**Kick-off: mobile gait trainer with powered exoskeleton legs**

Rehabilitation clinics want to start walking practice early with patients who cannot yet carry themselves. Today two therapists hold the patient while a third moves the legs. We will build a lower limb exoskeleton on a mobile lifting frame that one therapist can run. We plan 100 a year, at a production cost of about €18,000 each with modest tooling.

**Patient**
- Up to 100 kg, 1.50 to 1.90 m tall. The support must carry 1,000 N, hanging or seated.
- Leg lengths and hip width are set without tools.

**Training**
- Floor walking at one step every 1.5 s, with 400 N of body weight taken off while the pelvis rises and falls 20 mm either way.
- Stepping in the air, clear of the floor.
- Sitting down and standing up, from a seat on the machine 430 to 520 mm high. Raising a patient from seated to standing takes 35 s at most.
- Hand holds for the patient, each good for 400 N downward. Each ankle's end of travel must bear 60 N m.

**Safety**
- With the power gone, one therapist must be able to lower the patient to the seat.
- Two emergency stops, one of them in the therapist's hand.

**Clinic**
- Level indoor floors. It passes bed doorways of 1,100 mm clear width.
- One person pushes it, so the mass stays under 150 kg.
- No mains lead during training. It runs for two hours at an average of 100 W from a 25.2 V supply, as our other clinic equipment does.

Therapists need free access to the patient's hips and knees from both sides. Layout, processes and suppliers are open. Please come back with a layout, the load cases behind it, and an honest list of what is still unproven.

## Design

**What the patient asks of the machine**

Thigh and shank are each about a quarter of stature, so 1.50 to 1.90 m means roughly 370 to 470 mm. I allow 370 to 490 for the thigh and 340 to 510 from knee to ankle, because proportions vary; only the thigh's lower end leaves no room for that. The hip arms open from 320 to 460 mm.

The main load is 1,000 N hanging on the hip line. The same weight on the seat, or 400 N on a grip, loads other parts.

**One column behind the patient**

Two columns beside the hips would shorten the load path. They would also stand where the therapist works, and need two lifts in step. One column behind leaves both sides free, at the price of a long arm: the hip axis lies 588 mm ahead of the column's front.

The front wheels stand at 655 mm, so the patient hangs 67 mm inside them. The base is open at the front for walking. Its rails are 60 x 50 x 3 steel tube. Each front wheel bears about 750 N, and 750 N x 0.65 m = 490 N m bends the rail to about 50 MPa.

The column is an aluminium extrusion, open at the rear so that the rails, carriage and screw go in from there. Only the slots and rail seats are milled. Two size 20 profile rails carry the arm's moment: 1,000 N x 0.60 m plus 560 N of carriage at about 0.45 m, or some 850 N m. Two 6 mm steel blades pass through 8 mm slots to the arm, which leaves no room for a finger. At their dowel holes they see about 43 MPa.

**A lift that holds itself, and a pelvis that floats**

A Tr20 x 4 screw locks itself, so no brake is needed. At 300 rpm it lifts 20 mm/s. For 3 kN it needs 3,000 x 4 / (2π x 0.35) = 5.5 N m, and the gear motor gives 6. Patient and carriage together weigh about 1.6 kN. A crank on the screw's top nut lowers the patient without power, 4 mm a turn.

The lift is too slow to follow a step, so the pelvis needs its own give. A counterweight gives constant relief. It would have to balance 560 N of carriage and 400 N of patient, which is 98 kg and breaks the 150 kg limit. Two coil springs do it instead, at 7.7 N/mm together. At 400 N the carriage sinks 52 mm of its 75, which leaves 23 mm further down. The price is that 20 mm of movement changes the relief by 154 N.

At the lower stop each spring carries 570 N, about 950 MPa of corrected shear in its 4 mm wire, so they are shot peened. Load cells above the springs read the relief. If something holds the carriage up, a sensor stops the lift once the carriage stands 20 mm above its empty rest on the springs, 40 mm before the rods' caps would pull it down.

**Four equal joint drives**

A limp, heavy leg asks about 42 N m at the hip at the end of a long step, an estimate still to be tested. A linear actuator across the knee on a 50 mm crank would have 32 mm of lever left at the ends of 100 degrees. It would need 3.1 kN for a 100 N m peak.

A flat motor and a strain wave gear on the axis give the same torque at every angle: 0.55 N m x 120 x 0.76 = 50 N m. The knee moves up to 30 degrees in a quarter of the 1.5 s step, or 80 degrees/s; the drive reaches 170. The gear's crossed-roller bearing is also the joint's bearing.

A smaller knee drive would save mass but add a second gear, motor and set of turned parts. The cost aim decides for four equal drives, and for one type of servo board that also runs the lift.

A lug on each link plate runs in a closed groove at 37 mm radius as the hard stop. At 100 N m it takes 2.7 kN. The knee's groove ends at 100 degrees: beyond that, the shank would come within 25 mm of the clamp on thighs under 390 mm. Sitting takes less. The plates are milled from 7075, which suits 100 machines a year.

**Ankles without motors**

A third drive per leg would put 1.4 kg at the ankle. On a 1 m leg at 28 degrees that adds 6.4 N m at the hip and uses up nearly all the margin. Two opposed springs, one of them stronger, lift the toes instead. A 12 mm pin at 28 mm radius ends the travel; 60 N m puts 2.1 kN on it.

**Fitting the next patient**

Each leg link is a 28 x 14 bar that slides in a sleeve and is held by a cam lever. Screws would hold as well, but need a tool. The knee's 100 N m peak bends the bar to 55 MPa. A scale in the cover shows most lengths; short shanks are read on the bar itself.

Hand wheels set the hip width through screws inside a 70 x 8 cross tube in S355, honed after welding. Each side twists it with about 158 N m, leg included, which gives about 120 MPa at the slot ends. Guide bars outside the tube take the twist from an acetal shoe.

Below 376 mm the thigh cuffs' shells must move outward too. Screws into the bracket would need a hex key, so each shell has four bonded screws that pass through the bracket to knurled nuts.

**A seat that folds out of the stride**

A fixed seat would stand in the swinging legs' way. This one folds up behind them and swings 90 degrees to a height of 475 mm. A sitter on the hip line loads the pivots with 1,000 N x 0.188 m = 190 N m. Four 10 mm pins at 22 mm radius share it, 2.2 kN each. A plunger latches both ends.

The handlebars swing aside to let the patient in. A sensor limits the hip to 80 degrees while a bar is forward, so the leg stays off the grip.

**Shells and tooling**

The machine has four leg covers, 400 a year. All come from one ABS mould, and only the cable notches and service port are machined left or right. Hoods, column cap and tablet holder are sintered nylon, with no tooling. Brackets and walls are laser cut, and folded where they need it. The back housing has a mould of its own.

**Power and cables**

The battery sits in the arm: 25.2 V x 10.5 Ah = 265 Wh. Either stop button, on the back housing or the hand control, opens two relays in series. Supply and CAN run to each leg in loops from arm to hip and from thigh to knee. Two loops under the arm, for the lift's bus and the hand control's cord, follow the lift.

**Building and servicing it**

The base is welded, coated and given its seat and castors. The column is filled with rails, carriage, screw and motor, then bolted down. The arm follows. Drives are built on the bench, so all pressing is done on the rotor shaft before it enters the gear. Legs with their covers and cuffs, the back and the harness come next, then the other covers and the handlebars. With the tablet holder off, the rear cover opens the lift; four screws free a leg cover.

**Check against the brief**

- Stature: met for legs of average proportions, with 370 to 490 mm thigh and 340 to 510 mm shank. At 1.50 m a thigh shorter than average is missed, and a shorter thigh link, both sleeve and bar, must be worked out; the trunk straps are to be tried on people.
- 1,000 N hanging or seated: to be proof tested, welds and harness included. Hanging gives about 120 MPa in the cross tube, sitting 2.2 kN on each stop pin.
- 400 N relief over 20 mm either way: met at mid-height only; it runs from 246 to 554 N. Can the clinics train with that swing? If not, the springs must be softer, which takes a longer float and more height in the column. Spring life to be tested.
- One step in 1.5 s: met on speed; torque to be tested.
- Air stepping: to be tested. There is about 50 mm under the longest leg with the foot level. A fully dropped toe would touch, so the toe springs must prove themselves.
- Seat height: met, 475 mm.
- Seated to standing: met, 590 mm in 29.5 s for the longest legs.
- Grip, 400 N: about 230 MPa in the 20 mm spigot with the load at the bar's end. To be proof tested.
- Ankle, 60 N m: to be proof tested.
- Lowering without power: to be tried with one therapist. It takes about 95 turns from a typical walking height and 161 from the top, and the legs must first be bent into a slight squat, against the unpowered gears, before the seat can swing up.
- Two stops: met in number, on the back housing and the hand control. The hand control has 800 mm of free cord, and the right hip lies 0.8 m from the cord's hood in a straight line through the column. A therapist there can't hold it: missed on that side. The cord must be longer.
- Doorway: met, 860 mm with castors in line and bars forward, about 1,017 while the castors swing round.
- Access from both sides: met at the knees. At the hips a forward handlebar runs past at hip height, so the therapist reaches over or under it: missed there. Taller handle posts must carry the bars above the hips, at a height to be tried with users.
- Mass: to be weighed. The budget is 112 kg; the pieces may add up to about 128.
- Two hours at 100 W: to be tested, new and worn. The sum gives 2.6 h when new. Worn to 80%, 25.2 V x 10.5 Ah x 0.8 = 212 Wh give 2.1 h, where an 8.4 Ah pack would give 1.7. The bay between the blades is full, so the pack needs dense cells: three abreast of 3.5 Ah, not 2.8. Whether they give the 30 A of the pack's fuse is to be tested.
- Settings without tools: met for leg lengths and hip widths. Below 376 mm the thigh cuffs' shells are moved too, at four hand nuts each. Whether these stay tight in walking is to be tested.
- One therapist to run it: not shown. Fitting, seating and walking a patient single-handed, while pushing a base without a drive, must be tried.
- Cost: not costed, nor is the tooling: two moulds and the column's extrusion die. Both must be priced before release. Equal drives, one type of servo board and the shared mould serve it; a housing mould for 100 a year works against it.

Weak spots that stay open:
- At full joint travel the heels can reach the stowed seat, or the column above it when the knee is well bent, and only the computer keeps them off. If it went by link lengths that the therapist enters, a wrong entry could crush a heel. So it holds every patient to the lengths that bring the heel nearest the seat or the column. The longest leg still clears both in a step, so walking loses nothing. This limit is to be tried on empty legs before any use with a patient. It also needs a guard that works without the computer, such as contact strips on the seat and column that open the stop relays. The model has none yet, and no machine may go out without it.
- Narrow hips need the thigh cuffs' shells moved, at eight nuts in all. Is that quick enough for the clinics? If not, a quick clamp must replace the nuts.
- The hip axis is fixed 173 mm ahead of the back pad, so slim patients need a cushion. It isn't in the model yet, and its thickness has to be worked out.

**Still to be put right**

The model that follows doesn't have the taller handle posts, the longer hand control cord, the shorter thigh link, the heel guard or the cushion. The posts' height, the way of the bar sensor's lead up through them and the hip's limit under a forward bar have to be worked out. All five changes hold up delivery to the clinics.

design.py (build123d, millimetres) builds the pieces and their assembly, and ends with product, the parts list, where each made piece names the folder of its shop programs. Part 1 of 5:

FILE: design.py
"""Mobile gait trainer: two powered exoskeleton legs on a lifting arm, a column, and a caster base with a folding seat.

x runs to the patient's left, -y forward, z up. The column's front face is y = 0.
"""
import functools
import math
from contextlib import contextmanager

from build123d import *


X, Y, Z = Vector(1, 0, 0), Vector(0, 1, 0), Vector(0, 0, 1)
SIDES = {1: "left", -1: "right"}
PITCH = {2.5: 0.45, 3: 0.5, 4: 0.7, 5: 0.8, 6: 1, 8: 1.25, 10: 1.5, 12: 1.75, 16: 1.5, 22: 1.5}
TAP_DRILL = {2.5: 2.05, 3: 2.5, 4: 3.3, 5: 4.2, 6: 5, 8: 6.8, 10: 8.5, 12: 10.2, 16: 14.5}
CLEARANCE = {2.5: 2.9, 3: 3.4, 4: 4.5, 5: 5.5, 6: 6.6, 8: 9, 10: 11, 12: 13.5}
CAP_HEAD = {2.5: 4.5, 3: 5.5, 4: 7, 5: 8.5, 6: 10, 8: 13, 10: 16}  # ISO 4762
BUTTON_HEAD = {3: 5.7, 4: 7.6, 5: 9.5, 6: 10.5, 8: 14}  # ISO 7380
PIN_PRESS = 0.02  # holes for m6 dowel pins are reamed this much under size

# ---- Pose and ranges
HIP_ANGLE, KNEE_ANGLE, TOE_UP = {1: 20, -1: 29}, {1: 43, -1: 35}, 10
HIP_RANGE, KNEE_RANGE, ANKLE_RANGE = (-17, 103), (0, 100), (-25, 15)  # a knee bent further would bring the shank within 25 mm of a short thigh's clamp
THIGH, THIGH_RANGE = 400, (370, 490)
SHANK, SHANK_RANGE = 430, (340, 510)  # knee to ankle; 420 to 590 to the sole
HALF_WIDTH, WIDTH_RANGE = 190, (160, 230)
LIFT_RANGE = (-490, 155)  # from the seat up to where the longest legs hang clear of the floor
FLOAT_RANGE = (-75, 60)  # the carriage rests on its springs: it sinks under 580 N of relief, and gives way to what it meets
SEAT_SWING = BAR_SWING = 90
# One step: hip, knee and ankle of the swinging and of the standing leg. At toe-off the longest leg's heel stays 30 mm from the stowed seat.
GAIT = [((-6, 36, 15), (11, 4, -7)), ((22, 60, 10), (2, 4, 2)), ((28, 30, 8), (-7, 4, 11)), ((18, 3, 0), (-14, 6, 15))]
WALKING_LIFT, SQUATS = -110, (36, 50, 64, 78)  # the seat comes up at the first squat, and bears the patient at the last

# ---- Base
RAIL_X, RAIL_W, RAIL_H, RAIL_WALL = 390, 60, 50, 3
RAIL_FRONT, RAIL_REAR, BASE_TOP, CAP_T = -720, 300, 225, 3
RAIL_UNDER, RAIL_INNER = BASE_TOP - RAIL_H, RAIL_X - RAIL_W / 2
CHEEK_W, CHEEK_L, CHEEK_MITRE = 20, 225, 50
CROSS_Y, CROSS_W, TIE_H, TIE_HALF = 55, 120, 30, 410
WHEEL_R, CASTER_H, TRAIL, REAR_CASTER_Y, FRONT_CASTER_Y = 62.5, 163, 42, 250, -655
PAD_T = RAIL_UNDER - CASTER_H
CASTER_HOLES = [(x, y) for x in (-30, 30) for y in (-35, 35)]
HANGER_X, HANGER_W, HANGER_D, HANGER_FOOT, HANGER_PLATE_T = 389, 40, 80, 50, 6
SEAT_Y, SEAT_Z, SEAT_HALF, SEAT_REACH = -400, 90, 354, 345
SEAT_GAP = HANGER_X - HANGER_W / 2 - PAD_T - SEAT_HALF
SEAT_TUBE_W, SEAT_TUBE_H, HUB_R, HUB_TAIL, SEAT_STOP_R, HUB_SCREW_R = 25, 50, 40, 48, 22, 33
SEAT_PINS, DISC_SPRING_T = [(s * SEAT_STOP_R, 0) for s in SIDES], 0.8
LATCH_D, LATCH_STROKE, LATCH_HOLES = 6, 7, [polar(24, 45 + swing) for swing in (0, SEAT_SWING)]
PANEL_W, PANEL_H, PANEL_T, BUMPER_Z = 360, 320, 40, 315
SEAT_HANDLE_X, SEAT_HANDLE_SPAN = 240, 100

# ---- Column
COLUMN_HALF, COLUMN_D, BEVEL, COLUMN_WALL = 100, 110, 15, 6
FOOT_T, HEAD_T, COLUMN_CAP_H, COLUMN_TOP, REAR_COVER_T = 10, 20, 20, 1400, 2
COLUMN_Z = BASE_TOP + FOOT_T
COLUMN_L = COLUMN_TOP - COLUMN_Z
PORTS = [(s * x, y) for s in SIDES for x, y in ((66, 7), (94.5, 78), (94.5, 101))]
FOOT_BOLTS = [(s * 114, CROSS_Y + y) for s in SIDES for y in (-39, -13, 13, 39)]
REAR_SCREWS = [(s * 94.5, z) for s in SIDES for z in range(295, 1300, 250)]
HOLDER_SCREWS = [(s * 94.5, 1368) for s in SIDES]
SLOT_W, SLOT_Z = 8, (360, 1221)
FRONT_COVER_T, FRONT_COVER_SCREWS = 1, [(x, z) for x in (-75, 0, 75) for z in range(520, COLUMN_TOP, 290)]
CRANK_Z, CRANK_STEM, CRANK_R, CLIP_H, ACCESS_D = 1050, 125, 100, 15, 28
LOOP_D, LOOP_Y, LOOP_Z, LOOP_HALF, LOOP_OUT, LOOP_BACK, LOOP_STUB, LOOP_DROP = 28, 50, 965, 420, 225, 147, 92, 95
HOOD_Y, HOOD_Z, HOOD_H, HOOD_X = 84, 725, 75, 116
HOOD_BORES, WALL_HOLE, HOOD_HOLE_Z = ((-11, 5.5), (11, 7.5)), 18, HOOD_Z + 48  # place and size: hand control cord, lift bus
CORD_Y, CORD_Z, CORD_D, CORD_HOOD_H, CORD_HOLE_Z = 84, 1215, 4.7, 60, 1254
WALL_HOLES = [(HOOD_Y + y, HOOD_HOLE_Z) for y, _ in HOOD_BORES] + [(CORD_Y, CORD_HOLE_Z)]
HOOD_SCREWS, CORD_HOOD_SCREWS = ((-30, 12), (-30, 60)), ((-25, 12), (-25, 48))
TABLET_W, TABLET_H, TABLET_T, TABLET_LEAN, TABLET_Y, TABLET_Z = 262, 165, 10, 11, 154, 1342

# ---- Lift
GUIDE_X, GUIDE_Y, GUIDE_Z, GUIDE_L, GUIDE_PITCH = 66, 14, 250, 1020, 60  # size 20 profile rails
GUIDE_SEAT, LAND_Y = (GUIDE_X - 16, GUIDE_X + 10), GUIDE_Y + 2.5  # each seat is milled into a land, and leaves a shoulder outside its rail
GUIDE_HOLES = [GUIDE_PITCH / 2 + k * GUIDE_PITCH for k in range(GUIDE_L // GUIDE_PITCH)]
BLOCK_Z = (860, 1060)
BLOCK_HOLES = [(x, z) for x in (-16, 16) for z in (-18, 18)]
PLATE_Y, PLATE_T, PLATE_HALF, PLATE_FOOT = 44, 10, 88, 825
SCREW_Y, LEAD, ROD_X = 84, 4, 45
FLOAT_Z, FLOAT_T, SPRING_L, CELL_T, CELL_SEAT, SPRING_HEAD_T, FLOAT_HALF = 995, 20, 156, 12, 3, 40, 68
SPRING_D, SPRING_WIRE, SPRING_COILS, SPRING_FREE = 40, 4, 14.5, 229  # 3.9 N/mm each; drawn as the empty carriage presses them
CELL_RING, CELL_RING_H, CELL_BASE, CELL_RELIEF = 19, 1.5, 30, 1  # a cell is loaded on its inner ring, and stands on its rim outside the base diameter
SPRING_SEAT_T, SPRING_SPIGOT, GUIDE_R = 4, 6, SPRING_D / 2 - SPRING_WIRE - 0.5
CELL_Z = FLOAT_Z + FLOAT_T + SPRING_L + SPRING_SEAT_T
SPRING_HEAD_Z = CELL_Z + CELL_T - CELL_SEAT
ROD_CAP_D, ROD_CAP_T = 18, 5
ROD_TOP = COLUMN_TOP + HEAD_T - LIFT_RANGE[1] - ROD_CAP_T
ROD_L = ROD_TOP - FLOAT_Z - FLOAT_T
NUT_FLANGE, WEAR_GAP, NUT_PIN_Z = 10, 2, 12
RETAINER_T, RETAINER_SCREWS, CAP_SCREWS = 6, [(x, y) for x in (-27, 27) for y in (-15, 15)], [(s * 45, 44) for s in SIDES]
TOP_BUFFERS, FLAG = [(s * 60, 64) for s in SIDES], (23, -15)
SPRING_HEAD_SCREWS = [(x, z) for x in (-38, 38) for z in (10, 30)]
CHASSIS_Y, CHASSIS_T, CHASSIS_TOP, BUFFER_D, BUFFER_H, LIFT_MOTOR_L = 56, 3, 420, 16, 20, 150
HEAD_BUFFER_D, HEAD_BUFFER_H = 25, 30  # they catch the carriage well short of the upper sensor, and hold it down on its springs
FOOT_BUFFERS, LANDING = [(s * 77, 47) for s in SIDES], 10  # at the lift's lower end the carriage sinks this far onto its buffers
PLATE_LEG_W, PLATE_LEG_L = 22, PLATE_FOOT + LIFT_RANGE[0] - LANDING - BUFFER_H - COLUMN_Z
LIMIT_H, LIMIT_GAP = 18, 2  # a limit sensor's height, and what is left to its target when the nut is on a dead stop
DEAD_STOP_X, DEAD_STOP_H = 54, LIMIT_H + LIMIT_GAP
STOP_BLOCK_H = FLOAT_Z + LIFT_RANGE[0] - DEAD_STOP_H - CHASSIS_TOP
STOP_BLOCK_D = 50
STOP_BLOCK_Y = COLUMN_D - STOP_BLOCK_D / 2
STOP_SCREWS = [(DEAD_STOP_X - ROD_X, y) for y in (-14, 14)]
STAY_SCREWS = [(s * ROD_X, CHASSIS_TOP + STOP_BLOCK_H / 2) for s in SIDES]  # the rear cover steadies the top of the chassis
CHASSIS_SCREWS = [(s * 77, 88) for s in SIDES]
SENSOR_X = 33  # the lower one
FLAG_D, FLAG_L = 10, ROD_L + ROD_CAP_T - HEAD_T - LIMIT_H - LIMIT_GAP
FLOAT_SENSOR_D, FLOAT_SENSOR_L, FLOAT_TRIP = 6.5, 22, 20  # the sensor loses the flag when the carriage has risen this far on the rods
FLOAT_SENSOR_Z = FLOAT_Z + FLOAT_T + FLAG_L - FLOAT_TRIP
FLOAT_SENSOR_Y = SCREW_Y + FLAG[1] - FLAG_D / 2 - 1.2 - FLOAT_SENSOR_L
LIFT_BOARD_X, LIFT_BOARD_Z = 52, 315
COLUMN_TIES = {"cord": (77, CORD_D, range(840, 1200, 110)), "bus": (90, 6.5, (460, 580, 700)), "sensor": (103, 5, range(445, 1400, 130))}  # y, bundle, heights

# ---- Arm and handlebars
ARM_HALF, ARM_T, ARM_REAR, ARM_FRONT, ARM_FOOT, ARM_TOP, LID_T, LID_END = 75, 3, -8, -345, 920, 1078, 2, -296
BLADE_X, BLADE_T, BLADE_H, BLADE_Z, SPACER_D = 36, 6, 124, 997, 36
BULKHEAD_Y, BULKHEAD_T, SADDLE_T = -125, 8, 10
SADDLE_X = ARM_HALF - ARM_T - SADDLE_T / 2
BLADE_SCREWS, BLADE_DOWELS, SPACER_SCREWS = (-14, 14), (-50, 50), [(x, z) for x in (-18, 18) for z in (-28, 28)]
LID_SCREWS = [(s * x, y) for s in SIDES for x, y in ((60, BULKHEAD_Y - BULKHEAD_T / 2), (SADDLE_X, -280))]
FRONT_SCREWS = [(s * SADDLE_X, z) for s in SIDES for z in (945, 1062)]
BUTTON_Y, BUTTON_Z, LID_SEAM, ARM_SLOT = -48, 962, -180, ((-320, 1005), (-320, 1037))
BUTTON_FLANGE_T, BUTTON_SCREWS = 2.5, [(x, y) for x in (-13, 13) for y in (-13, 13)]
BATTERY_Y, BATTERY_W, BATTERY_D, BATTERY_H, BATTERY_Z, BATTERY_TAB = -50, 68, 76, 148, 924, 4
BATTERY_SCREWS, SPACER_TOP = (-6, 6), BLADE_Z + BLADE_H / 2
GLANDS = [(48, -166), (48, -196)]
GROMMET_X, GROMMET_Z, BRACKET_Z, BRACKET_X, BRACKET_T = 36, 1076, 1026, 124, 6
POWER_W, POWER_L, POWER_Y = 120, 120, -276
POWER_HOLES = [(x, y) for x in (-56, 56) for y in (-54, 0, 54)]
TUBE_D, TUBE_Z, POST_X, POST_Y, POST_D, POST_FOOT, POST_TOP = 34, 1032, 368, -452, 42, 1001, 1064
POST_BORE, BAR_SENSOR_D, BAR_SENSOR_L = 12, 4, 25
TUBE_Y = BULKHEAD_Y - BULKHEAD_T - TUBE_D / 2
SWIVEL_H, SPOT, SOCKET_L = 52, 11, 50
SPIGOT_D, SPIGOT_L, INDEX_R, INDEX_D, INDEX_DEPTH, BAR_LIFT = 20, 45, 15.5, 6, 11, 6
BAR_D, GRIP_D, BAR_L, BAR_END, BAR_RISE, BAR_R = 25, 34, 388, 260, 28, 50

# ---- Pelvis and back
PELVIS_Y, PELVIS_Z, PELVIS_D, PELVIS_WALL, PELVIS_HALF = -335, 1138, 70, 8, 215
TONGUE_X, TONGUE_L, TONGUE_W, TONGUE_SEAT, TONGUE_BORED, SLIDE_L = 89, 54, 30, 20, 15, 80
PELVIS_BORE, SLOT_PLAY = 54.4, 0.5  # honed after welding
TONGUE_HALF, SLIDE_R = (TONGUE_L - TONGUE_W) / 2, PELVIS_BORE / 2 - 0.06
SHOE_L, SHOE_W, SHOE_T, GIB_T, GIB_H = 64, 36, 11.6, 6, 16
LOWER_GIB_T, LOWER_GIB_HALF, GUSSET_REACH, GUSSET_DROP = 10, 195, 42, 58
WHEEL_PLAY, WHEEL_PIN_D, WHEEL_PIN_Z, WHEEL_HUB_D, TUBE_CAP = 0.2, 4, 8, 26, (-20, 2)  # the play is that of each thrust face
WIDTH_SLOT = [TONGUE_X + w - HALF_WIDTH + e * (TONGUE_HALF - SLOT_PLAY) for w, e in zip(WIDTH_RANGE, (-1, 1))]
CARRIER_Y, CARRIER_T, CARRIER_Z, TENON = -382, 20, (1121, 1180), 5
CARRIER_SCREWS = (1135, 1166)
HIP_Y, HIP_Z = -588, 1063
BACK_Y, BACK_T, BACK_FOOT, BACK_H, BACK_HALF, BACK_PAD_T = -360, 6, 1184, 476, 135, 48
BACK_SCREWS = [(x, z) for x in (-70, 70) for z in (16, 50)]
HOUSING_HALF, HOUSING_D, HOUSING_H, HOUSING_WALL, STOP_Y = 125, 76, 286, 2.8, -333
BAND_HALF, BAND_W, BAND_Z = HOUSING_HALF + 0.8, 20, (64, 230)  # a raised strip along the rim of each side
HOUSING_SCREWS = [(s * 104, z) for s in SIDES for z in (85, 238)]
COMPUTER_Z, COMPUTER_HOLES = 125, [(x, z) for x in (-66, 66) for z in (-22, 22)]
BELT_HALF, BELT_FRONT, BELT_Z, BELT_H, FOAM_T, WEB_T = 182, -672, 1375, 160, 10, 2
BELT_R = 100
ANCHOR_SCREWS = (-75, 0, 75)
LAP, BUCKLE_T, BUCKLE_L = WEB_T + 0.1, 6, {50: 56, 38: 40, 25: 36}  # a buckle's length by its webbing
TAIL_RISE = BUCKLE_T + WEB_T + 0.4
SLING_Z, SLING_PIN_D, SLING_OFFSET, SLING_HALF, SLING_SCREWS = 1166, 8, 12, 33, [(-24, s * 15) for s in SIDES]
PELVIC_HALF, PELVIC_Z, LOOP_TOP, LOOP_TILT, LEG_LOOP = 155, 1100, 1072, 30, dict(across=80, deep=103, radius=54)
BELT_REAR = BACK_Y - BACK_T - BACK_PAD_T - 1
SHOULDER_X, SHOULDER_TOP, SHOULDER_Y, CHEST_Z, ADJUSTER_Z = 90, 1680, -515, 1480, 1429
STRAP_CLAMP_Z, STRAP_SCREWS = BACK_FOOT + BACK_H - 24, (-13, 13)

# ---- Leg drive: X runs down the link from the joint, Z outward along the joint's axis
# Cover sections: height, tilt, radius of the round end, far end, half width there, corner radius
DOME = [(8, 0, 52, 120, 45, 26), (25, 1, 51.3, 118, 44.2, 25.7), (41, 2.5, 50, 115, 42.6, 25), (55, 4, 47.5, 111, 39.8, 23.6),
        (66, 5.7, 43, 106, 35, 21), (73, 6.7, 36, 99, 28, 17), (77, 7, 26, 90, 19, 12)]
TAIL = [(8, 0, 42.2, 278, 34, 12), (19, 0, 41.6, 277.7, 33.5, 12), (29, 0, 40.3, 277.1, 32.3, 11.7), (36, 0, 37.2, 276, 29.5, 10.8),
        (40.5, 0, 31.5, 274.3, 24, 9), (43, 0, 23.8, 272, 17, 7)]
DOME_FORM, TAIL_FORM = dict(neck=225), dict(start=100)  # the dome's sides are hollow; the tail's round end lies inside the dome
COVER_WALL, WINDOW, WINDOW_W, TICK_DEPTH = 2.5, (142, 270), 9, 0.3
LINK_T, SLIDER_W, SLIDER_T, SLIDE_PLAY = 8, 28, 14, 0.1
SLEEVE, SLEEVE_W, SLEEVE_T, COLLAR_L = (58, 279), 48, 20, 14
STOP_SLOT, STOP_R, STOP_D, STOP_ARC, DISC_R = (98, 268), 37, 10, 12, 52  # the slot stops its pins 2.5 mm short of the servo board
POINTER_D, POINTER_SEAT = 7, 5  # its body stands this deep in the slider, so that the thread takes no blow
SLEEVE_SCREWS = [(x, s * 19) for x in (70, 165, 256) for s in SIDES]
COVER_SCREWS = [(x, s * y) for x, y in ((39.5, 40.5), (250, 30.5)) for s in SIDES]
CLAMPS = [(120, 31, 0), (200, 20, -40)]  # cable clamps: x, y, turn
CONDUIT_D, CLAMP_AXIS, CLAMP_H, MOUNT_H, PORT_X, PORT_Y, NOTCH = 10, 11, 19, 4, 120, 41, 7.5
RATIO, GEAR_D, GEAR_Z, CASE_PCD, OUTPUT_D, OUTPUT_Z, OUTPUT_PCD = 120, 85, (6, 34), 76, 56, -3, 42  # size 25 strain wave unit
STATOR_D, STATOR_Z, FLANGE_R, FLANGE_Z, MOTOR_TOP, BEARING_Z = 60, (41.5, 55.5), 43, (37, 40.5), 62, (35.5, 56)
WINDING, WINDING_H, WINDING_AIR = (40, 54), 3.5, 1  # diameters and height of the end turns, and the room round them
LEAD_SLOT_W, LEAD_Z = 12, STATOR_Z[1] + WINDING_H / 2  # the phase leads leave the outer end turns
SERVO_X, SERVO_W, SERVO_L, BOARD_T, STANDOFF = 69, 46, 72, 1.6, 5
SERVO_HOLES = [(x, y) for x in (-18.5, 18.5) for y in (-31.5, 31.5)]
DRAW_Y, COLLAR_Z, COLLAR_UNDER, CAM_R, CAM_THROW, LEVER_SWING = 22, 22, -25, 8, 0.8, 180
COLLAR_SCREWS = [(s * 8, -19.5) for s in SIDES]
CAM_Z = COLLAR_Z + 1 + CAM_R + CAM_THROW

# ---- Cuffs: place of the bracket and of the strap, middle and length of the pad, half sizes across and fore and aft, offset forward, shell's side and wing angle
CUFFS = {"Thigh": dict(bracket=193, strap=237, middle=218, length=124, across=83, deep=88, forward=8.5, shell=1, wing=18),
         "Calf": dict(bracket=112, strap=156, middle=140, length=150, across=67, deep=74, forward=24.5, shell=-1, wing=30)}
CUFF_GAP, CUFF_FLAT, CUFF_FOAM, SHELL_T, CUFF_BAR_T, CUFF_BAR_W = 32, 26, 6, 3, 8, 34
SHELL_PITCH, SHELL_HOLES, SHELL_ROWS = 8, 8, (-10, 10)
SHELL_SCREWS = [(s * 2 * SHELL_PITCH, z) for s in (-1, 1) for z in SHELL_ROWS]
CUFF_HOLES = [44.5 + 9.5 * k for k in range(10)]

# ---- Ankle and foot: X runs down from the ankle
PEG_R, PEG_D, ANKLE_STOP_R, ANKLE_STOP_D, ANKLE_END = 21, 8, 28, 12, 41
ANKLE_SPRING_X, ANKLE_SEAT, ANKLE_SPRING_D, ROLLER_D, ANKLE_T, ANKLE_HALF = -19.5, 46, 21, 12, 23, 51
PEG_CENTRED = -20  # the ankle's angle when the roller is midway between the seats: the toe spring gets the longer room
ROLLER_Y = round(polar(PEG_R, TOE_UP - PEG_CENTRED)[1], 2)
TOE_SPRING = dict(wire=3.4, active_coils=7, free_length=55, fitted_length=ANKLE_SEAT - ROLLER_D / 2 + ROLLER_Y)
HEEL_SPRING = dict(wire=2.4, active_coils=6.5, free_length=46, fitted_length=ANKLE_SEAT - ROLLER_D / 2 - ROLLER_Y)
LINER_T, STIRRUP_T = 0.8, 6
STIRRUP_Z = -SLIDER_T - SLIDE_PLAY - LINER_T
SOLE_X, FOOT_PLATE_T, SOLE_T, FOOT_Z = 78, 4, 10, -80
HEEL, TOE, HEEL_HALF, BALL_HALF, BALL_Y, HEEL_CUP_H, TOE_BUCKLE_Z = 72, -225, 46, 56, -120, 104, 14
FOOT_SCREWS = [(x, y) for x in (-16, 16) for y in (-16, 16)]
CUP_FLOOR, CUP_SCREWS = 4.5, [(s * x, y) for s in SIDES for x, y in ((32, -20), (22, 44))]
INSTEP = Plane((0, -6, 26), x_dir=X, z_dir=Y.rotate(Axis.X, 232))  # through the heel cup's two slots


# =============================================================== Features that many pieces share
FEATURES = []


def piece(make):
    """Builds a piece once, and keeps with it the list of its holes, folds and stock for the machines."""
    @functools.cache
    @functools.wraps(make)
    def built(*sizes):
        FEATURES.append({"holes": []})
        part = make(*sizes)
        part.features = FEATURES.pop()
        return part
    return built


def at(origin, z=Z, x=None):
    return Plane(Vector(origin), x_dir=x, z_dir=z).location


def polar(radius, angle):
    return radius * math.cos(math.radians(angle)), radius * math.sin(math.radians(angle))


def bolt_circle(diameter, count, first=0):
    return [polar(diameter / 2, first + 360 * k / count) for k in range(count)]


def level(points, z):
    return [(x, y, z) for x, y in points]


def drilled(points, way, d, depth, blind=False, ream=False, counterbore=None, countersink=0, tap=0):
    """Holes that start at the points and run along way; a blind one ends in the drill's point."""
    mouth = (tap or d) / 2
    outline = [(mouth, 0), (mouth, depth)]
    if counterbore:
        outline[:1] = [(counterbore[0] / 2, 0), (counterbore[0] / 2, counterbore[1]), (mouth, counterbore[1])]
    if countersink:
        outline[:1] = [(countersink / 2, 0), (mouth, countersink / 2 - mouth)]
    deep = depth + 2 * PITCH[tap] if tap and blind else depth
    if deep > depth:
        outline += [(d / 2, depth), (d / 2, deep)]
    outline = [(0, 0), *outline, (0, deep + 0.3 * d * blind)]
    tool = Solid.revolve(Face(Wire.make_polygon([(r, 0, z) for r, z in outline])), 360, Axis.Z)
    add([at(p, way) * tool for p in points], mode=Mode.SUBTRACT)
    FEATURES[-1]["holes"] += [dict(at=tuple(Vector(p)), along=tuple(way), d=d, depth=deep, blind=blind, ream=ream, tap=tap,
                                   tap_depth=depth, counterbore=counterbore, countersink=countersink) for p in points]


def tapped(points, way, size, depth, blind=True):
    drilled(points, way, TAP_DRILL[size], depth, blind, tap=size)


def pin_holes(points, way, d, depth, blind=False):
    drilled(points, way, d - PIN_PRESS, depth, blind, ream=True)


def cleared(points, way, size, depth, sunk=False, bored=0):
    """Clearance holes, plain, countersunk for ISO 10642 or counterbored for ISO 4762."""
    drilled(points, way, CLEARANCE[size], depth, countersink=2.24 * size * sunk, counterbore=bored and (CAP_HEAD[size] + 1, bored))


def outline(corners):
    """A face from corners (x, y), or (x, y, radius) where they are rounded."""
    with BuildSketch() as sketch:
        with BuildLine():
            Polyline([c[:2] for c in corners], close=True)
        make_face()
        for x, y, radius in (c for c in corners if len(c) > 2):
            fillet(sketch.vertices().sort_by_distance((x, y, 0))[0], radius)
    return sketch.sketch


def both_ways(half):
    return [*half, *[(-c[0], *c[1:]) for c in reversed(half)]]


def oblong(x0, x1, y0, y1, radius=0):
    return outline([(x, y, radius)[:3 if radius else 2] for x, y in ((x0, y0), (x1, y0), (x1, y1), (x0, y1))])


def disc(diameter, centre=(0, 0)):
    with BuildSketch() as sketch:
        with Locations(centre):
            Circle(diameter / 2)
    return sketch.sketch


def slot(start, end, width):
    with BuildSketch() as sketch:
        SlotCenterPoint((Vector(start) + Vector(end)) / 2, end, width)
    return sketch.sketch


def arc_slot(radius, first, last, width):
    with BuildSketch() as sketch:
        SlotArc(Edge.make_three_point_arc(*[polar(radius, a) for a in (first, (first + last) / 2, last)]), width)
    return sketch.sketch


def raised(sketch, start, end, plane=Plane.XY, mode=Mode.ADD):
    extrude(plane.offset(start) * sketch, end - start, dir=plane.z_dir, mode=mode)


def pocket(sketch, start, end, plane=Plane.XY):
    raised(sketch, start, end, plane, Mode.SUBTRACT)


def turned(profile):
    """A body of revolution about Z from corners (radius, z)."""
    FEATURES[-1]["profile"] = outline(profile)
    revolve(Plane.XZ * FEATURES[-1]["profile"], Axis.Z)


def ring(outer, inner, start, end):
    turned([(inner / 2, start), (outer / 2, start), (outer / 2, end), (inner / 2, end)])


def stock_face(section):
    wall = section.get("wall")
    if "outline" in section:
        return outline(section["outline"])
    if "d" in section:
        return disc(section["d"]) - disc(section["d"] - 2 * wall) if wall else disc(section["d"])
    w, h, r = section["w"] / 2, section["h"] / 2, section["r"]
    return oblong(-w, w, -h, h, r) - oblong(wall - w, w - wall, wall - h, h - wall, r - wall) if wall else oblong(-w, w, -h, h, r)


def sawn(section, start, end, mitres=(0, 0)):
    """A length of stock along Z, with square or mitred ends."""
    reach = section.get("w", 0) * any(mitres)
    raised(stock_face(section), start - reach, end + reach)
    if reach:
        for z, mitre, keep in zip((start, end), mitres, (Keep.TOP, Keep.BOTTOM)):
            split(bisect_by=Plane((0, 0, z), z_dir=(-math.tan(math.radians(mitre)), 0, 1)), keep=keep)
    FEATURES[-1]["stock"] = (section, start, end, mitres)


def box_tube(w, h, wall):
    return dict(type="box", w=w, h=h, wall=wall, r=3)


def round_tube(d, wall):
    return dict(type="tube", d=d, wall=wall)


def legs_and_bends(points, radii):
    """The straights (from, to) of a path with rounded corners, and the angle of each corner."""
    points = [Vector(p) for p in points]
    ways = [(b - a).normalized() for a, b in zip(points, points[1:])]
    angles = [u.get_angle(v) for u, v in zip(ways, ways[1:])]
    cuts = [0, *[r * math.tan(math.radians(a / 2)) for r, a in zip(radii, angles)], 0]
    return [(points[k] + way * cuts[k], points[k + 1] - way * cuts[k + 1]) for k, way in enumerate(ways)], angles


def path_edges(legs):
    bends = [Edge.make_tangent_arc(b, b - a, c) for (a, b), (c, _) in zip(legs, legs[1:])]
    return [Edge.make_line(*leg) for leg in legs] + bends


def folded(corners, thickness, start, end, plane=Plane.XY):
    """Sheet, foam or webbing along a middle line of corners (x, y, inner radius), from start to end across."""
    legs, _ = legs_and_bends([c[:2] for c in corners], [c[2] + thickness / 2 for c in corners[1:-1]])
    shifts = [Z.cross(b - a).normalized() * thickness / 2 for a, b in legs]
    left, right = ([(a + n * s, b + n * s) for (a, b), n in zip(legs, shifts)] for s in SIDES)
    ends = [Edge.make_line(left[0][0], right[0][0]), Edge.make_line(left[-1][1], right[-1][1])]
    raised(Face(Wire.combine(path_edges(left) + path_edges(right) + ends)[0]), start, end, plane)
    FEATURES[-1]["fold"] = (corners, thickness, plane)


def bent(points, section, radius):
    """Tube or rod through the corner points, bent at one centre-line radius."""
    legs, _ = legs_and_bends(points, [radius] * (len(points) - 2))
    heading, onward = (b - a for a, b in legs[:2])
    sweep(Plane(legs[0][0], x_dir=heading.cross(onward).cross(heading), z_dir=heading) * stock_face(section), Wire.combine(path_edges(legs))[0])
    FEATURES[-1]["bend"] = (points, section, radius)


def teardrop(radius, end, half, corner, start=0, neck=0):
    """A round end about x = start that tapers to a blunt end with rounded corners; its sides are straight, or hollow by the neck's radius."""
    middle, centre = Vector(start, 0), Vector(end - corner, half - corner)
    span = centre - middle
    cosine = ((radius + neck) ** 2 + span.length ** 2 - (corner + neck) ** 2) / (2 * (radius + neck)) if neck else radius - corner
    angle = math.degrees(math.atan2(span.Y, span.X) + math.acos(cosine / span.length))
    onward = X.get_angle(middle + polar(radius + neck, angle) - centre) if neck else angle
    first, last = middle + polar(radius, angle), centre + polar(corner, onward)
    with BuildSketch() as sketch:
        with BuildLine():
            if neck:
                RadiusArc(first, last, -neck)
            else:
                Line(first, last)
            ThreePointArc(last, centre + polar(corner, onward / 2), (end, centre.Y))
            mirror(about=Plane.XZ)
            ThreePointArc(first, (start - radius, 0), (first.X, -first.Y))
            Line((end, -centre.Y), (end, centre.Y))
        make_face()
    return sketch.sketch


# =============================================================== Base and seat
@piece
def make_base_rail():
    with BuildPart() as part:
        sawn(box_tube(RAIL_W, RAIL_H, RAIL_WALL), RAIL_FRONT + CAP_T, RAIL_REAR - CAP_T)
        drilled([(0, RAIL_H / 2, y) for y in (REAR_CASTER_Y, -150)], -Y, 13, RAIL_WALL)  # stem room and vent
    return part.part


@piece
def make_rail_cheek():
    with BuildPart() as part:
        sawn(box_tube(CHEEK_W, RAIL_H, 2), 0, CHEEK_L, (0, CHEEK_MITRE))
        drilled([(0, -RAIL_H / 2, 160)], Y, 6, 2)  # vent
    return part.part


@piece
def make_cheek_cap():
    half = CHEEK_W / 2 / math.cos(math.radians(CHEEK_MITRE))
    with BuildPart() as part:
        raised(oblong(CAP_T - half, half, -RAIL_H / 2, RAIL_H / 2, 3), 0, 2)
    return part.part


@piece
def make_front_cap():
    with BuildPart() as part:
        raised(oblong(-(RAIL_W + CHEEK_W) / 2, (RAIL_W + CHEEK_W) / 2, -RAIL_H / 2, RAIL_H / 2, 3), 0, CAP_T)
    return part.part


@piece
def make_rear_cap():
    with BuildPart() as part:
        raised(oblong(-RAIL_W / 2, RAIL_W / 2, -RAIL_H / 2, RAIL_H / 2, 3), 0, CAP_T)
    return part.part


@piece
def make_cross_member():
    with BuildPart() as part:
        sawn(box_tube(CROSS_W, RAIL_H, RAIL_WALL), -RAIL_INNER, RAIL_INNER)
        drilled([(y - CROSS_Y, RAIL_H / 2, x) for x, y in FOOT_BOLTS], -Y, 12, RAIL_WALL)
        drilled([(0, RAIL_H / 2, s * 50) for s in SIDES], -Y, 25, RAIL_WALL)  # plug welds
    return part.part


@piece
def make_nut_plate():  # a pad under each row of bolts, and a spine for the plug welds
    with BuildPart() as part:
        raised(outline(both_ways([(85, -20, 12), (85, -55, 5), (132, -55, 5), (132, 55, 5), (85, 55, 5), (85, 20, 12)])), 0, FOOT_T)
        tapped([(x, y - CROSS_Y, FOOT_T) for x, y in FOOT_BOLTS], -Z, 10, FOOT_T, False)
    return part.part


@piece
def make_cross_tie():
    with BuildPart() as part:
        sawn(box_tube(CROSS_W, TIE_H, 2), -TIE_HALF, TIE_HALF)
        drilled([(0, -TIE_H / 2, 0)], Y, 6, 2)  # vent
    return part.part


@piece
def make_tie_cap():
    with BuildPart() as part:
        raised(oblong(-CROSS_W / 2, CROSS_W / 2, -TIE_H / 2, TIE_H / 2, 3), 0, CAP_T)
    return part.part


@piece
def make_caster_pad():
    with BuildPart() as part:
        raised(oblong(-40, 40, -45, 45, 8), 0, PAD_T)
        tapped(level(CASTER_HOLES, 0), Z, 6, PAD_T, False)
        for s in SIDES:
            drilled([(s * 40, 0, PAD_T / 2)], X * -s, 4, 10, blind=True)  # for the pins of the welding jig
    return part.part


@piece
def make_threaded_boss():
    """Takes a caster's stem."""
    with BuildPart() as part:
        raised(disc(50), 0, PAD_T)
        tapped([(0, 0, 0)], Z, 12, PAD_T, False)
    return part.part


@piece
def make_hanger():
    with BuildPart() as part:
        sawn(box_tube(HANGER_W, HANGER_D, 3), 0, RAIL_UNDER - HANGER_PLATE_T - HANGER_FOOT)
        drilled([(-HANGER_W / 2, 0, SEAT_Z - HANGER_FOOT)], X, 13, 3)  # vent
    return part.part


@piece
def make_hanger_plate():
    with BuildPart() as part:
        raised(oblong(-26, 26, -68, 48, 4), 0, HANGER_PLATE_T)
    return part.part


@piece
def make_hanger_cap():
    with BuildPart() as part:
        raised(oblong(-HANGER_W / 2, HANGER_W / 2, -HANGER_D / 2, HANGER_D / 2, 3), 0, CAP_T)
    return part.part


@piece
def make_pivot_boss():
    with BuildPart() as part:
        raised(disc(68), 0, PAD_T)
        tapped([(0, 0, PAD_T)], -Z, 12, PAD_T, False)
        pin_holes(level(SEAT_PINS, PAD_T), -Z, STOP_D, PAD_T)
        drilled(level(LATCH_HOLES, PAD_T), -Z, LATCH_D + 0.2, PAD_T)
    return part.part


@piece
def make_seat_hub():
    with BuildPart() as part:
        with BuildSketch() as face:
            Circle(HUB_R)
            Rectangle(HUB_TAIL, SEAT_TUBE_H, align=(Align.MIN, Align.CENTER))
            fillet(face.vertices().filter_by_position(Axis.X, 1, HUB_TAIL - 1), 11)
        extrude(amount=SEAT_TUBE_W / 2, both=True)
        for pin in (0, 180):  # two pins share the sitter's moment
            pocket(arc_slot(SEAT_STOP_R, pin - SEAT_SWING + 0.3, pin - 0.3, STOP_D + 0.3), -SEAT_TUBE_W, SEAT_TUBE_W)
        drilled([(0, 0, SEAT_TUBE_W / 2)], -Z, 18, SEAT_TUBE_W, ream=True)
        tapped([(*LATCH_HOLES[0], SEAT_TUBE_W / 2)], -Z, 12, SEAT_TUBE_W, False)
        tapped(level(bolt_circle(2 * HUB_SCREW_R, 4), SEAT_TUBE_W / 2), -Z, 4, 7)
        tapped(level(bolt_circle(2 * HUB_SCREW_R, 4), -SEAT_TUBE_W / 2), Z, 4, 7)
    return part.part


def hub_flange(notched):
    with BuildPart() as part:
        ring(2 * HUB_R, 33, 0, CAP_T)
        cleared(level(bolt_circle(2 * HUB_SCREW_R, 4), CAP_T), -Z, 4, CAP_T)
        if notched:
            pocket(slot((0, 0), LATCH_HOLES[0], 18), 0, CAP_T)
    return part.part


@piece
def make_hub_flange():
    return hub_flange(False)


@piece
def make_latch_flange():
    return hub_flange(True)


@piece
def make_seat_frame():
    x, y = SEAT_HALF - SEAT_TUBE_W / 2, SEAT_REACH - SEAT_TUBE_W / 2
    with BuildPart() as part:
        bent(both_ways([(x, HUB_TAIL, 0), (x, y, 0)]), box_tube(SEAT_TUBE_W, SEAT_TUBE_H, 2), 3 * SEAT_TUBE_W)
        drilled([(s * SEAT_HANDLE_X + e * SEAT_HANDLE_SPAN / 2, y, SEAT_TUBE_H / 2) for s in SIDES for e in SIDES], -Z, 10.2, 2)
        drilled([(0, y, -SEAT_TUBE_H / 2)], Z, 6, 2)  # vent
    return part.part


@piece
def make_seat_shell():
    """One half of the seat's box."""
    with BuildPart() as part:
        folded([(0.75, 0), (0.75, PANEL_T / 2 - 0.75, 3), (PANEL_H - 0.75, PANEL_T / 2 - 0.75, 3), (PANEL_H - 0.75, 0)],
               1.5, CAP_T - PANEL_W / 2, PANEL_W / 2 - CAP_T)
        drilled([(0, 7, 0)], X, 4, 1.5)  # vent
    return part.part


@piece
def make_seat_end():
    with BuildPart() as part:
        raised(oblong(0, PANEL_H, -PANEL_T / 2, PANEL_T / 2, 4.5), 0, CAP_T)
    return part.part


@piece
def make_seat_handle():
    half = SEAT_HANDLE_SPAN / 2
    with BuildPart() as part:
        bent([(-half, -6, 0), (-half, 38, 0), (half, 38, 0), (half, -6, 0)], dict(type="round", d=10), 18)
    return part.part


# =============================================================== Column
def column_plan(inset=0):
    side, back = COLUMN_HALF - inset, COLUMN_D + REAR_COVER_T - inset
    return outline(both_ways([(side - BEVEL + 0.6 * inset, inset), (side, BEVEL + 0.4 * inset), (side, back)]))


def blade_slot(s):
    return slot(*[(s * (BLADE_X + BLADE_T / 2), z - COLUMN_Z) for z in SLOT_Z], SLOT_W)


@piece
def make_column():
    inner, front = COLUMN_HALF - COLUMN_WALL, Plane.XZ
    half = [(COLUMN_HALF - BEVEL, 0), (COLUMN_HALF, BEVEL), (COLUMN_HALF, COLUMN_D), (inner - 5, COLUMN_D), (inner - 5, 68),
            (inner, 63), (inner, LAND_Y + 5), (inner - 5, LAND_Y), (55, LAND_Y), (46, COLUMN_WALL)]  # inside
    with BuildPart() as part:
        sawn(dict(type="polygon", outline=both_ways(half)), 0, COLUMN_L)
        for s in SIDES:
            pocket(blade_slot(s), -COLUMN_WALL, 0, front)
            pocket(oblong(*[s * x for x in GUIDE_SEAT], GUIDE_Y, LAND_Y), 0, COLUMN_L)
            cleared([(s * COLUMN_HALF, LOOP_Y, LOOP_Z + e * LOOP_HALF - COLUMN_Z) for e in SIDES], X * -s, 8, COLUMN_WALL)
        tapped([(s * GUIDE_X, GUIDE_Y, GUIDE_Z + z - COLUMN_Z) for s in SIDES for z in GUIDE_HOLES], -Y, 5, 9)
        tapped([(x, COLUMN_D, z - COLUMN_Z) for x, z in REAR_SCREWS + HOLDER_SCREWS], -Y, 4, 10)
        tapped(level(PORTS, 0), Z, 6, 18)
        tapped(level(PORTS, COLUMN_L), -Z, 6, 18)
        tapped([(x, 0, z - COLUMN_Z) for x, z in FRONT_COVER_SCREWS if x], Y, 3, 7)
        tapped([(x, 0, z - COLUMN_Z) for x, z in FRONT_COVER_SCREWS if not x], Y, 3, COLUMN_WALL, False)
        drilled([(COLUMN_HALF, y, z - COLUMN_Z) for y, z in WALL_HOLES], -X, WALL_HOLE, 11)
        for y, z, spots in ((HOOD_Y, HOOD_Z, HOOD_SCREWS), (CORD_Y, CORD_Z, CORD_HOOD_SCREWS)):
            tapped([(COLUMN_HALF, y + dy, z + dz - COLUMN_Z) for dy, dz in spots], -X, 4, COLUMN_WALL, False)
    return part.part


@piece
def make_column_foot():
    with BuildPart() as part:
        raised(oblong(-130, 130, -2, COLUMN_D + 4, 8), 0, FOOT_T)
        pocket(oblong(-58, 58, 24, 94, 12), 0, FOOT_T)
        cleared(level(FOOT_BOLTS, FOOT_T), -Z, 10, FOOT_T)
        cleared(level(PORTS, 0), Z, 6, FOOT_T, sunk=True)
        tapped(level(CHASSIS_SCREWS + FOOT_BUFFERS, FOOT_T), -Z, 6, FOOT_T, False)
    return part.part


@piece
def make_column_head():
    with BuildPart() as part:
        raised(column_plan(), 0, HEAD_T)
        pocket(disc(32, (0, SCREW_Y)), HEAD_T - 15.9, HEAD_T)  # seat of a 3201 bearing
        pocket(disc(26, (0, SCREW_Y)), 0, HEAD_T)
        cleared(level(PORTS, HEAD_T), -Z, 6, HEAD_T)
        tapped(level(CAP_SCREWS, HEAD_T), -Z, 4, 9)
        tapped([(x, SCREW_Y + y, HEAD_T) for x, y in RETAINER_SCREWS], -Z, 6, 12)
        drilled([(s * ROD_X, SCREW_Y, HEAD_T) for s in SIDES], -Z, ROD_CAP_D + 2, HEAD_T)
        tapped(level(TOP_BUFFERS, 0), Z, 6, 12)
        tapped([(FLAG[0], SCREW_Y + FLAG[1] + s * 10, 0) for s in SIDES], Z, 3, 8)
    return part.part


@piece
def make_bearing_retainer():  # keeps the screw's bearing down, and stops the float rods at the top of the lift
    with BuildPart() as part:
        raised(oblong(-ROD_X - 10, ROD_X + 10, -24, 24, 6) - disc(27), 0, RETAINER_T)
        cleared(level(RETAINER_SCREWS, 0), Z, 6, RETAINER_T)
    return part.part


@piece
def make_column_cap():
    with BuildPart() as part:
        raised(column_plan(-2), 0, COLUMN_CAP_H)
        chamfer(part.edges().group_by(Axis.Z)[-1], 4)
        pocket(column_plan(1.5), 0, COLUMN_CAP_H - 4)
        for port in PORTS:
            pocket(disc(11, port), 0, 7)
        pocket(disc(ACCESS_D, (0, SCREW_Y)), 0, COLUMN_CAP_H)  # for the lowering crank
        for screw in CAP_SCREWS:
            raised(disc(14, screw), 0, COLUMN_CAP_H - 1)
        cleared(level(CAP_SCREWS, COLUMN_CAP_H), -Z, 4, COLUMN_CAP_H, bored=7)
    return part.part


@piece
def make_front_cover():
    half = COLUMN_HALF - BEVEL
    with BuildPart() as part:
        raised(oblong(-half, half, 0.5, COLUMN_L + HEAD_T - 0.5, 1) - [blade_slot(s) for s in SIDES], 0, FRONT_COVER_T)
        cleared([(x, z - COLUMN_Z, 0) for x, z in FRONT_COVER_SCREWS], Z, 3, FRONT_COVER_T)
    return part.part


@piece
def make_rear_cover():
    with BuildPart() as part:
        raised(oblong(-COLUMN_HALF, COLUMN_HALF, 0.5, COLUMN_L - 0.5, 2), 0, REAR_COVER_T)
        cleared([(x, z - COLUMN_Z, 0) for x, z in REAR_SCREWS + HOLDER_SCREWS + STAY_SCREWS], Z, 4, REAR_COVER_T)
        for z in (*range(30, 90, 12), *range(130, 190, 12)):
            pocket(slot((10, z), (70, z), 4), 0, REAR_COVER_T)
    return part.part


def loop_corners():
    upper = [(3, 0, LOOP_HALF), (3 + LOOP_STUB, 0, LOOP_HALF), (3 + LOOP_OUT, LOOP_BACK, LOOP_HALF - LOOP_DROP)]
    return upper + [(x, y, -z) for x, y, z in reversed(upper)]


@piece
def make_therapist_loop():
    with BuildPart() as part:
        bent(loop_corners(), round_tube(LOOP_D, 2), 2 * LOOP_D)
    return part.part


@piece
def make_loop_plug():
    r = LOOP_D / 2
    with BuildPart() as part:
        turned([(0, 0), (r, 0), (r, 3), (r - 2.15, 3), (r - 2.15, 17), (r - 3.15, 18), (0, 18)])
        tapped([(0, 0, 18)], -Z, 8, 18, False)
    return part.part


def hood(half, height, bores, holes):
    """Turns hanging cables into the column and grips them. Z stands off the wall."""
    with BuildPart() as part:
        raised(oblong(holes[0][0] - 7, half + 3, 0, height, 10), 0, 30)
        fillet(part.edges().group_by(Axis.Z)[-1], 7)
        pocket(oblong(-half, half, 10, height - 4, 6), 0, 26)
        for x, d in bores:
            drilled([(x, 0, HOOD_X - COLUMN_HALF)], Y, d, 11)
        cleared(level(holes, 30), -Z, 4, 30, bored=15.5)
    return part.part


@piece
def make_cable_hood():
    return hood(22, HOOD_H, HOOD_BORES, HOOD_SCREWS)


@piece
def make_cord_hood():
    return hood(12, CORD_HOOD_H, [(0, CORD_D)], CORD_HOOD_SCREWS)


TABLET_PLANE = Plane((0, TABLET_Y - COLUMN_D - REAR_COVER_T, 0), x_dir=-X, z_dir=(0, *polar(1, TABLET_LEAN)))


@piece
def make_tablet_holder():
    half, foot = TABLET_W / 2, TABLET_PLANE.origin.Y
    with BuildPart() as part:
        raised(oblong(-half - 4, half + 4, -4, 78, 6), -3.5, TABLET_T + 3.5, TABLET_PLANE)
        for x, _ in HOLDER_SCREWS:
            raised(outline([(0, 5), (foot, 5), (foot - 13, 70), (0, 70)]), x - 6, x + 6, Plane.YZ)
        pocket(oblong(-half - 0.5, half + 0.5, 0, 90), 0, TABLET_T + 0.5, TABLET_PLANE)
        pocket(oblong(8 - half, half - 8, 9, 100, 5), 0, 20, TABLET_PLANE)
        cleared([(x, foot, z - TABLET_Z) for x, z in HOLDER_SCREWS], -Y, 4, foot, bored=foot - 10)
    return part.part


# =============================================================== Lift
@piece
def make_carriage_plate():
    """Its two legs land on the lower buffers, and keep the arm a finger's room above the stowed seat."""
    top, inner = SPRING_HEAD_Z + SPRING_HEAD_T - PLATE_FOOT, PLATE_HALF - PLATE_LEG_W
    leg = [(inner, 0, 6), (inner, -PLATE_LEG_L, 2), (PLATE_HALF, -PLATE_LEG_L, 2)]
    with BuildPart() as part:
        raised(outline(both_ways([*leg, (PLATE_HALF, 280, 10), (FLOAT_HALF, 330, 10), (FLOAT_HALF, top, 6)])), 0, PLATE_T)
        drilled([(s * GUIDE_X + x, z + dz - PLATE_FOOT, 0) for s in SIDES for z in BLOCK_Z for x, dz in BLOCK_HOLES], Z, 5.5, PLATE_T,
                counterbore=(9, 5))
        cleared([(x, BLADE_Z + z - PLATE_FOOT, 0) for x, z in SPACER_SCREWS], Z, 10, PLATE_T, sunk=True)
        cleared([(x, SPRING_HEAD_Z + z - PLATE_FOOT, 0) for x, z in SPRING_HEAD_SCREWS], Z, 6, PLATE_T)
        drilled([(s * ROD_X, CELL_Z + CELL_T / 2 - PLATE_FOOT, 0) for s in SIDES], Z, 11, PLATE_T)  # load cell leads
        drilled([(FLAG[0], FLOAT_SENSOR_Z - PLATE_FOOT, 0)], Z, 11, PLATE_T)  # float sensor
    return part.part


@piece
def make_blade():
    half = (PLATE_Y - BULKHEAD_Y) / 2
    with BuildPart() as part:
        raised(oblong(0.5 - half, half - 0.5, -BLADE_H / 2, BLADE_H / 2, 3), 0, BLADE_T)
        cleared([(s * (half - SPACER_D / 2), z, 0) for s in SIDES for z in BLADE_SCREWS], Z, 10, BLADE_T)
        drilled([(s * (half - SPACER_D / 2), z, 0) for s in SIDES for z in BLADE_DOWELS], Z, 10.05, BLADE_T, ream=True)
    return part.part


@piece
def make_blade_spacer():
    with BuildPart() as part:
        raised(oblong(-BLADE_X, BLADE_X, -BLADE_H / 2, BLADE_H / 2), 0, SPACER_D)
        tapped(level(SPACER_SCREWS, SPACER_D), -Z, 10, 20)
        tapped([(x, BLADE_H / 2, SPACER_D / 2) for x in BATTERY_SCREWS], -Y, 5, 10)
        for s in SIDES:
            tapped([(s * BLADE_X, z, SPACER_D / 2) for z in BLADE_SCREWS], X * -s, 10, 22)
            pin_holes([(s * BLADE_X, z, SPACER_D / 2) for z in BLADE_DOWELS], X * -s, 10, 20, True)
    return part.part


@piece
def make_spring_head():
    """Bears on the load cells' rims only. The rods' caps end the float on the floors of the two wells."""
    face, floor = PLATE_Y + PLATE_T - SCREW_Y, ROD_TOP - FLOAT_RANGE[1] - SPRING_HEAD_Z
    with BuildPart() as part:
        raised(oblong(-FLOAT_HALF, FLOAT_HALF, face, 23, 3), 0, SPRING_HEAD_T)
        for s in SIDES:
            pocket(disc(SPRING_D + 0.1, (s * ROD_X, 0)), 0, CELL_SEAT)
            pocket(disc(CELL_BASE, (s * ROD_X, 0)), 0, CELL_SEAT + CELL_RELIEF)
        drilled([(0, 0, SPRING_HEAD_T)], -Z, 24, SPRING_HEAD_T)
        drilled([(*FLAG, SPRING_HEAD_T)], -Z, FLAG_D + 2, SPRING_HEAD_T)
        drilled([(s * ROD_X, 0, SPRING_HEAD_T) for s in SIDES], -Z, 14, SPRING_HEAD_T, ream=True, counterbore=(ROD_CAP_D + 2, SPRING_HEAD_T - floor))
        drilled([(FLAG[0], face, FLOAT_SENSOR_Z - SPRING_HEAD_Z)], Y, FLOAT_SENSOR_D + 0.1, FLAG[1] - face - FLAG_D / 2)
        tapped([(x, face, z) for x, z in SPRING_HEAD_SCREWS], Y, 6, 17)
    return part.part

@piece
def make_float_plate():
    with BuildPart() as part:
        raised(oblong(-FLOAT_HALF, FLOAT_HALF, -22, 22, 6), 0, FLOAT_T)
        pocket(disc(26.1), 0, FLOAT_T)
        tapped([(s * ROD_X, 0, FLOAT_T) for s in SIDES], -Z, 10, FLOAT_T, False)
        tapped([(*FLAG, FLOAT_T)], -Z, 6, FLOAT_T, False)
        tapped(level(bolt_circle(36, 4, 45), 0), Z, 4, 12)
    return part.part


@piece
def make_spring_guide():
    """Centres a float spring on its rod, and ends the float before the coils close."""
    top = SPRING_L - SPRING_SPIGOT + FLOAT_RANGE[0]
    with BuildPart() as part:
        turned([(6.15, 0), (GUIDE_R, 0), (GUIDE_R, top - 2), (GUIDE_R - 1, top), (6.15, top)])
    return part.part


@piece
def make_spring_seat():
    """Brings the force of the spring, and of the lower stop, to the load cell's inner ring. A lip centres it there, clear of the rod."""
    r, lip, flange = CELL_RING / 2 + 0.1, SPRING_SEAT_T + CELL_RING_H / 2, SPRING_SEAT_T - 1
    with BuildPart() as part:
        turned([(6.5, -SPRING_SPIGOT), (GUIDE_R - 1, -SPRING_SPIGOT), (GUIDE_R, 2 - SPRING_SPIGOT), (GUIDE_R, 0), (SPRING_D / 2, 0), (SPRING_D / 2, flange),
                (r + 2, flange), (r + 2, lip), (r, lip), (r, SPRING_SEAT_T), (6.5, SPRING_SEAT_T)])
    return part.part


@piece
def make_rod_cap():
    """The head of a float rod: the carriage cannot leave the rods, and they go on keying the nut."""
    r = ROD_CAP_D / 2
    with BuildPart() as part:
        turned([(0, 0), (r - 0.3, 0), (r, 0.3), (r, ROD_CAP_T - 1), (r - 1, ROD_CAP_T), (0, ROD_CAP_T)])
        cleared([(0, 0, ROD_CAP_T)], -Z, 6, ROD_CAP_T, sunk=True)
    return part.part


@piece
def make_limit_flag():
    """Rises with the lift's nut, so the upper sensor trips at one height under any load."""
    r = FLAG_D / 2
    with BuildPart() as part:
        turned([(0, -12), (2.3, -12), (3, -11.3), (3, 0), (r, 0), (r, FLAG_L - 0.5), (r - 0.5, FLAG_L), (0, FLAG_L)])
        drilled([(0, -r, 50)], Y, 3, FLAG_D)  # for a tommy bar
    return part.part


def lift_board_place():
    return at((LIFT_BOARD_X, CHASSIS_Y + CHASSIS_T, LIFT_BOARD_Z), Y, X)


@piece
def make_drive_chassis():
    y, top, inner = CHASSIS_Y + CHASSIS_T / 2, CHASSIS_TOP - COLUMN_Z, CHASSIS_Y + CHASSIS_T
    with BuildPart() as part:
        folded([(108, CHASSIS_T / 2), (y, CHASSIS_T / 2, 3), (y, top - CHASSIS_T / 2, 3), (108, top - CHASSIS_T / 2)], CHASSIS_T, -86, 86, Plane.YZ)
        for s in SIDES:
            pocket(oblong(s * 66, s * 90, 50, 110), top - 12, top)  # cable ways
        pocket(disc(22.5, (0, SCREW_Y)) + oblong(-6.5, 6.5, SCREW_Y, 110), top - CHASSIS_T, top)  # the motor's shaft comes in from the rear
        cleared([(x, SCREW_Y + dy, top) for x, dy in bolt_circle(35, 4, 45)], -Z, 4, CHASSIS_T)
        cleared([(s * (ROD_X + x), STOP_BLOCK_Y + dy, top) for s in SIDES for x, dy in STOP_SCREWS], -Z, 4, CHASSIS_T)
        cleared(level(CHASSIS_SCREWS, 0), Z, 6, CHASSIS_T)
        tapped([(lift_board_place() * Pos(*p)).position - Z * COLUMN_Z for p in SERVO_HOLES], -Y, 3, CHASSIS_T, False)
    return part.part


@piece
def make_stop_block():
    with BuildPart() as part:
        sawn(dict(type="rect", w=40, h=STOP_BLOCK_D, r=0), 0, STOP_BLOCK_H)
        tapped(level(STOP_SCREWS, 0), Z, 4, 11)
        for s in SIDES:
            tapped([(0, s * STOP_BLOCK_D / 2, STOP_BLOCK_H / 2)], Y * -s, 4, 8)
        tapped([(DEAD_STOP_X - ROD_X, 0, STOP_BLOCK_H)], -Z, 6, 12)
        tapped([(SENSOR_X - ROD_X, s * 10, STOP_BLOCK_H) for s in SIDES], -Z, 3, 8)
    return part.part


@piece
def make_float_spring():
    with BuildPart() as part:
        ring(SPRING_D, SPRING_D - 2 * SPRING_WIRE, 0, SPRING_L)
    return part.part
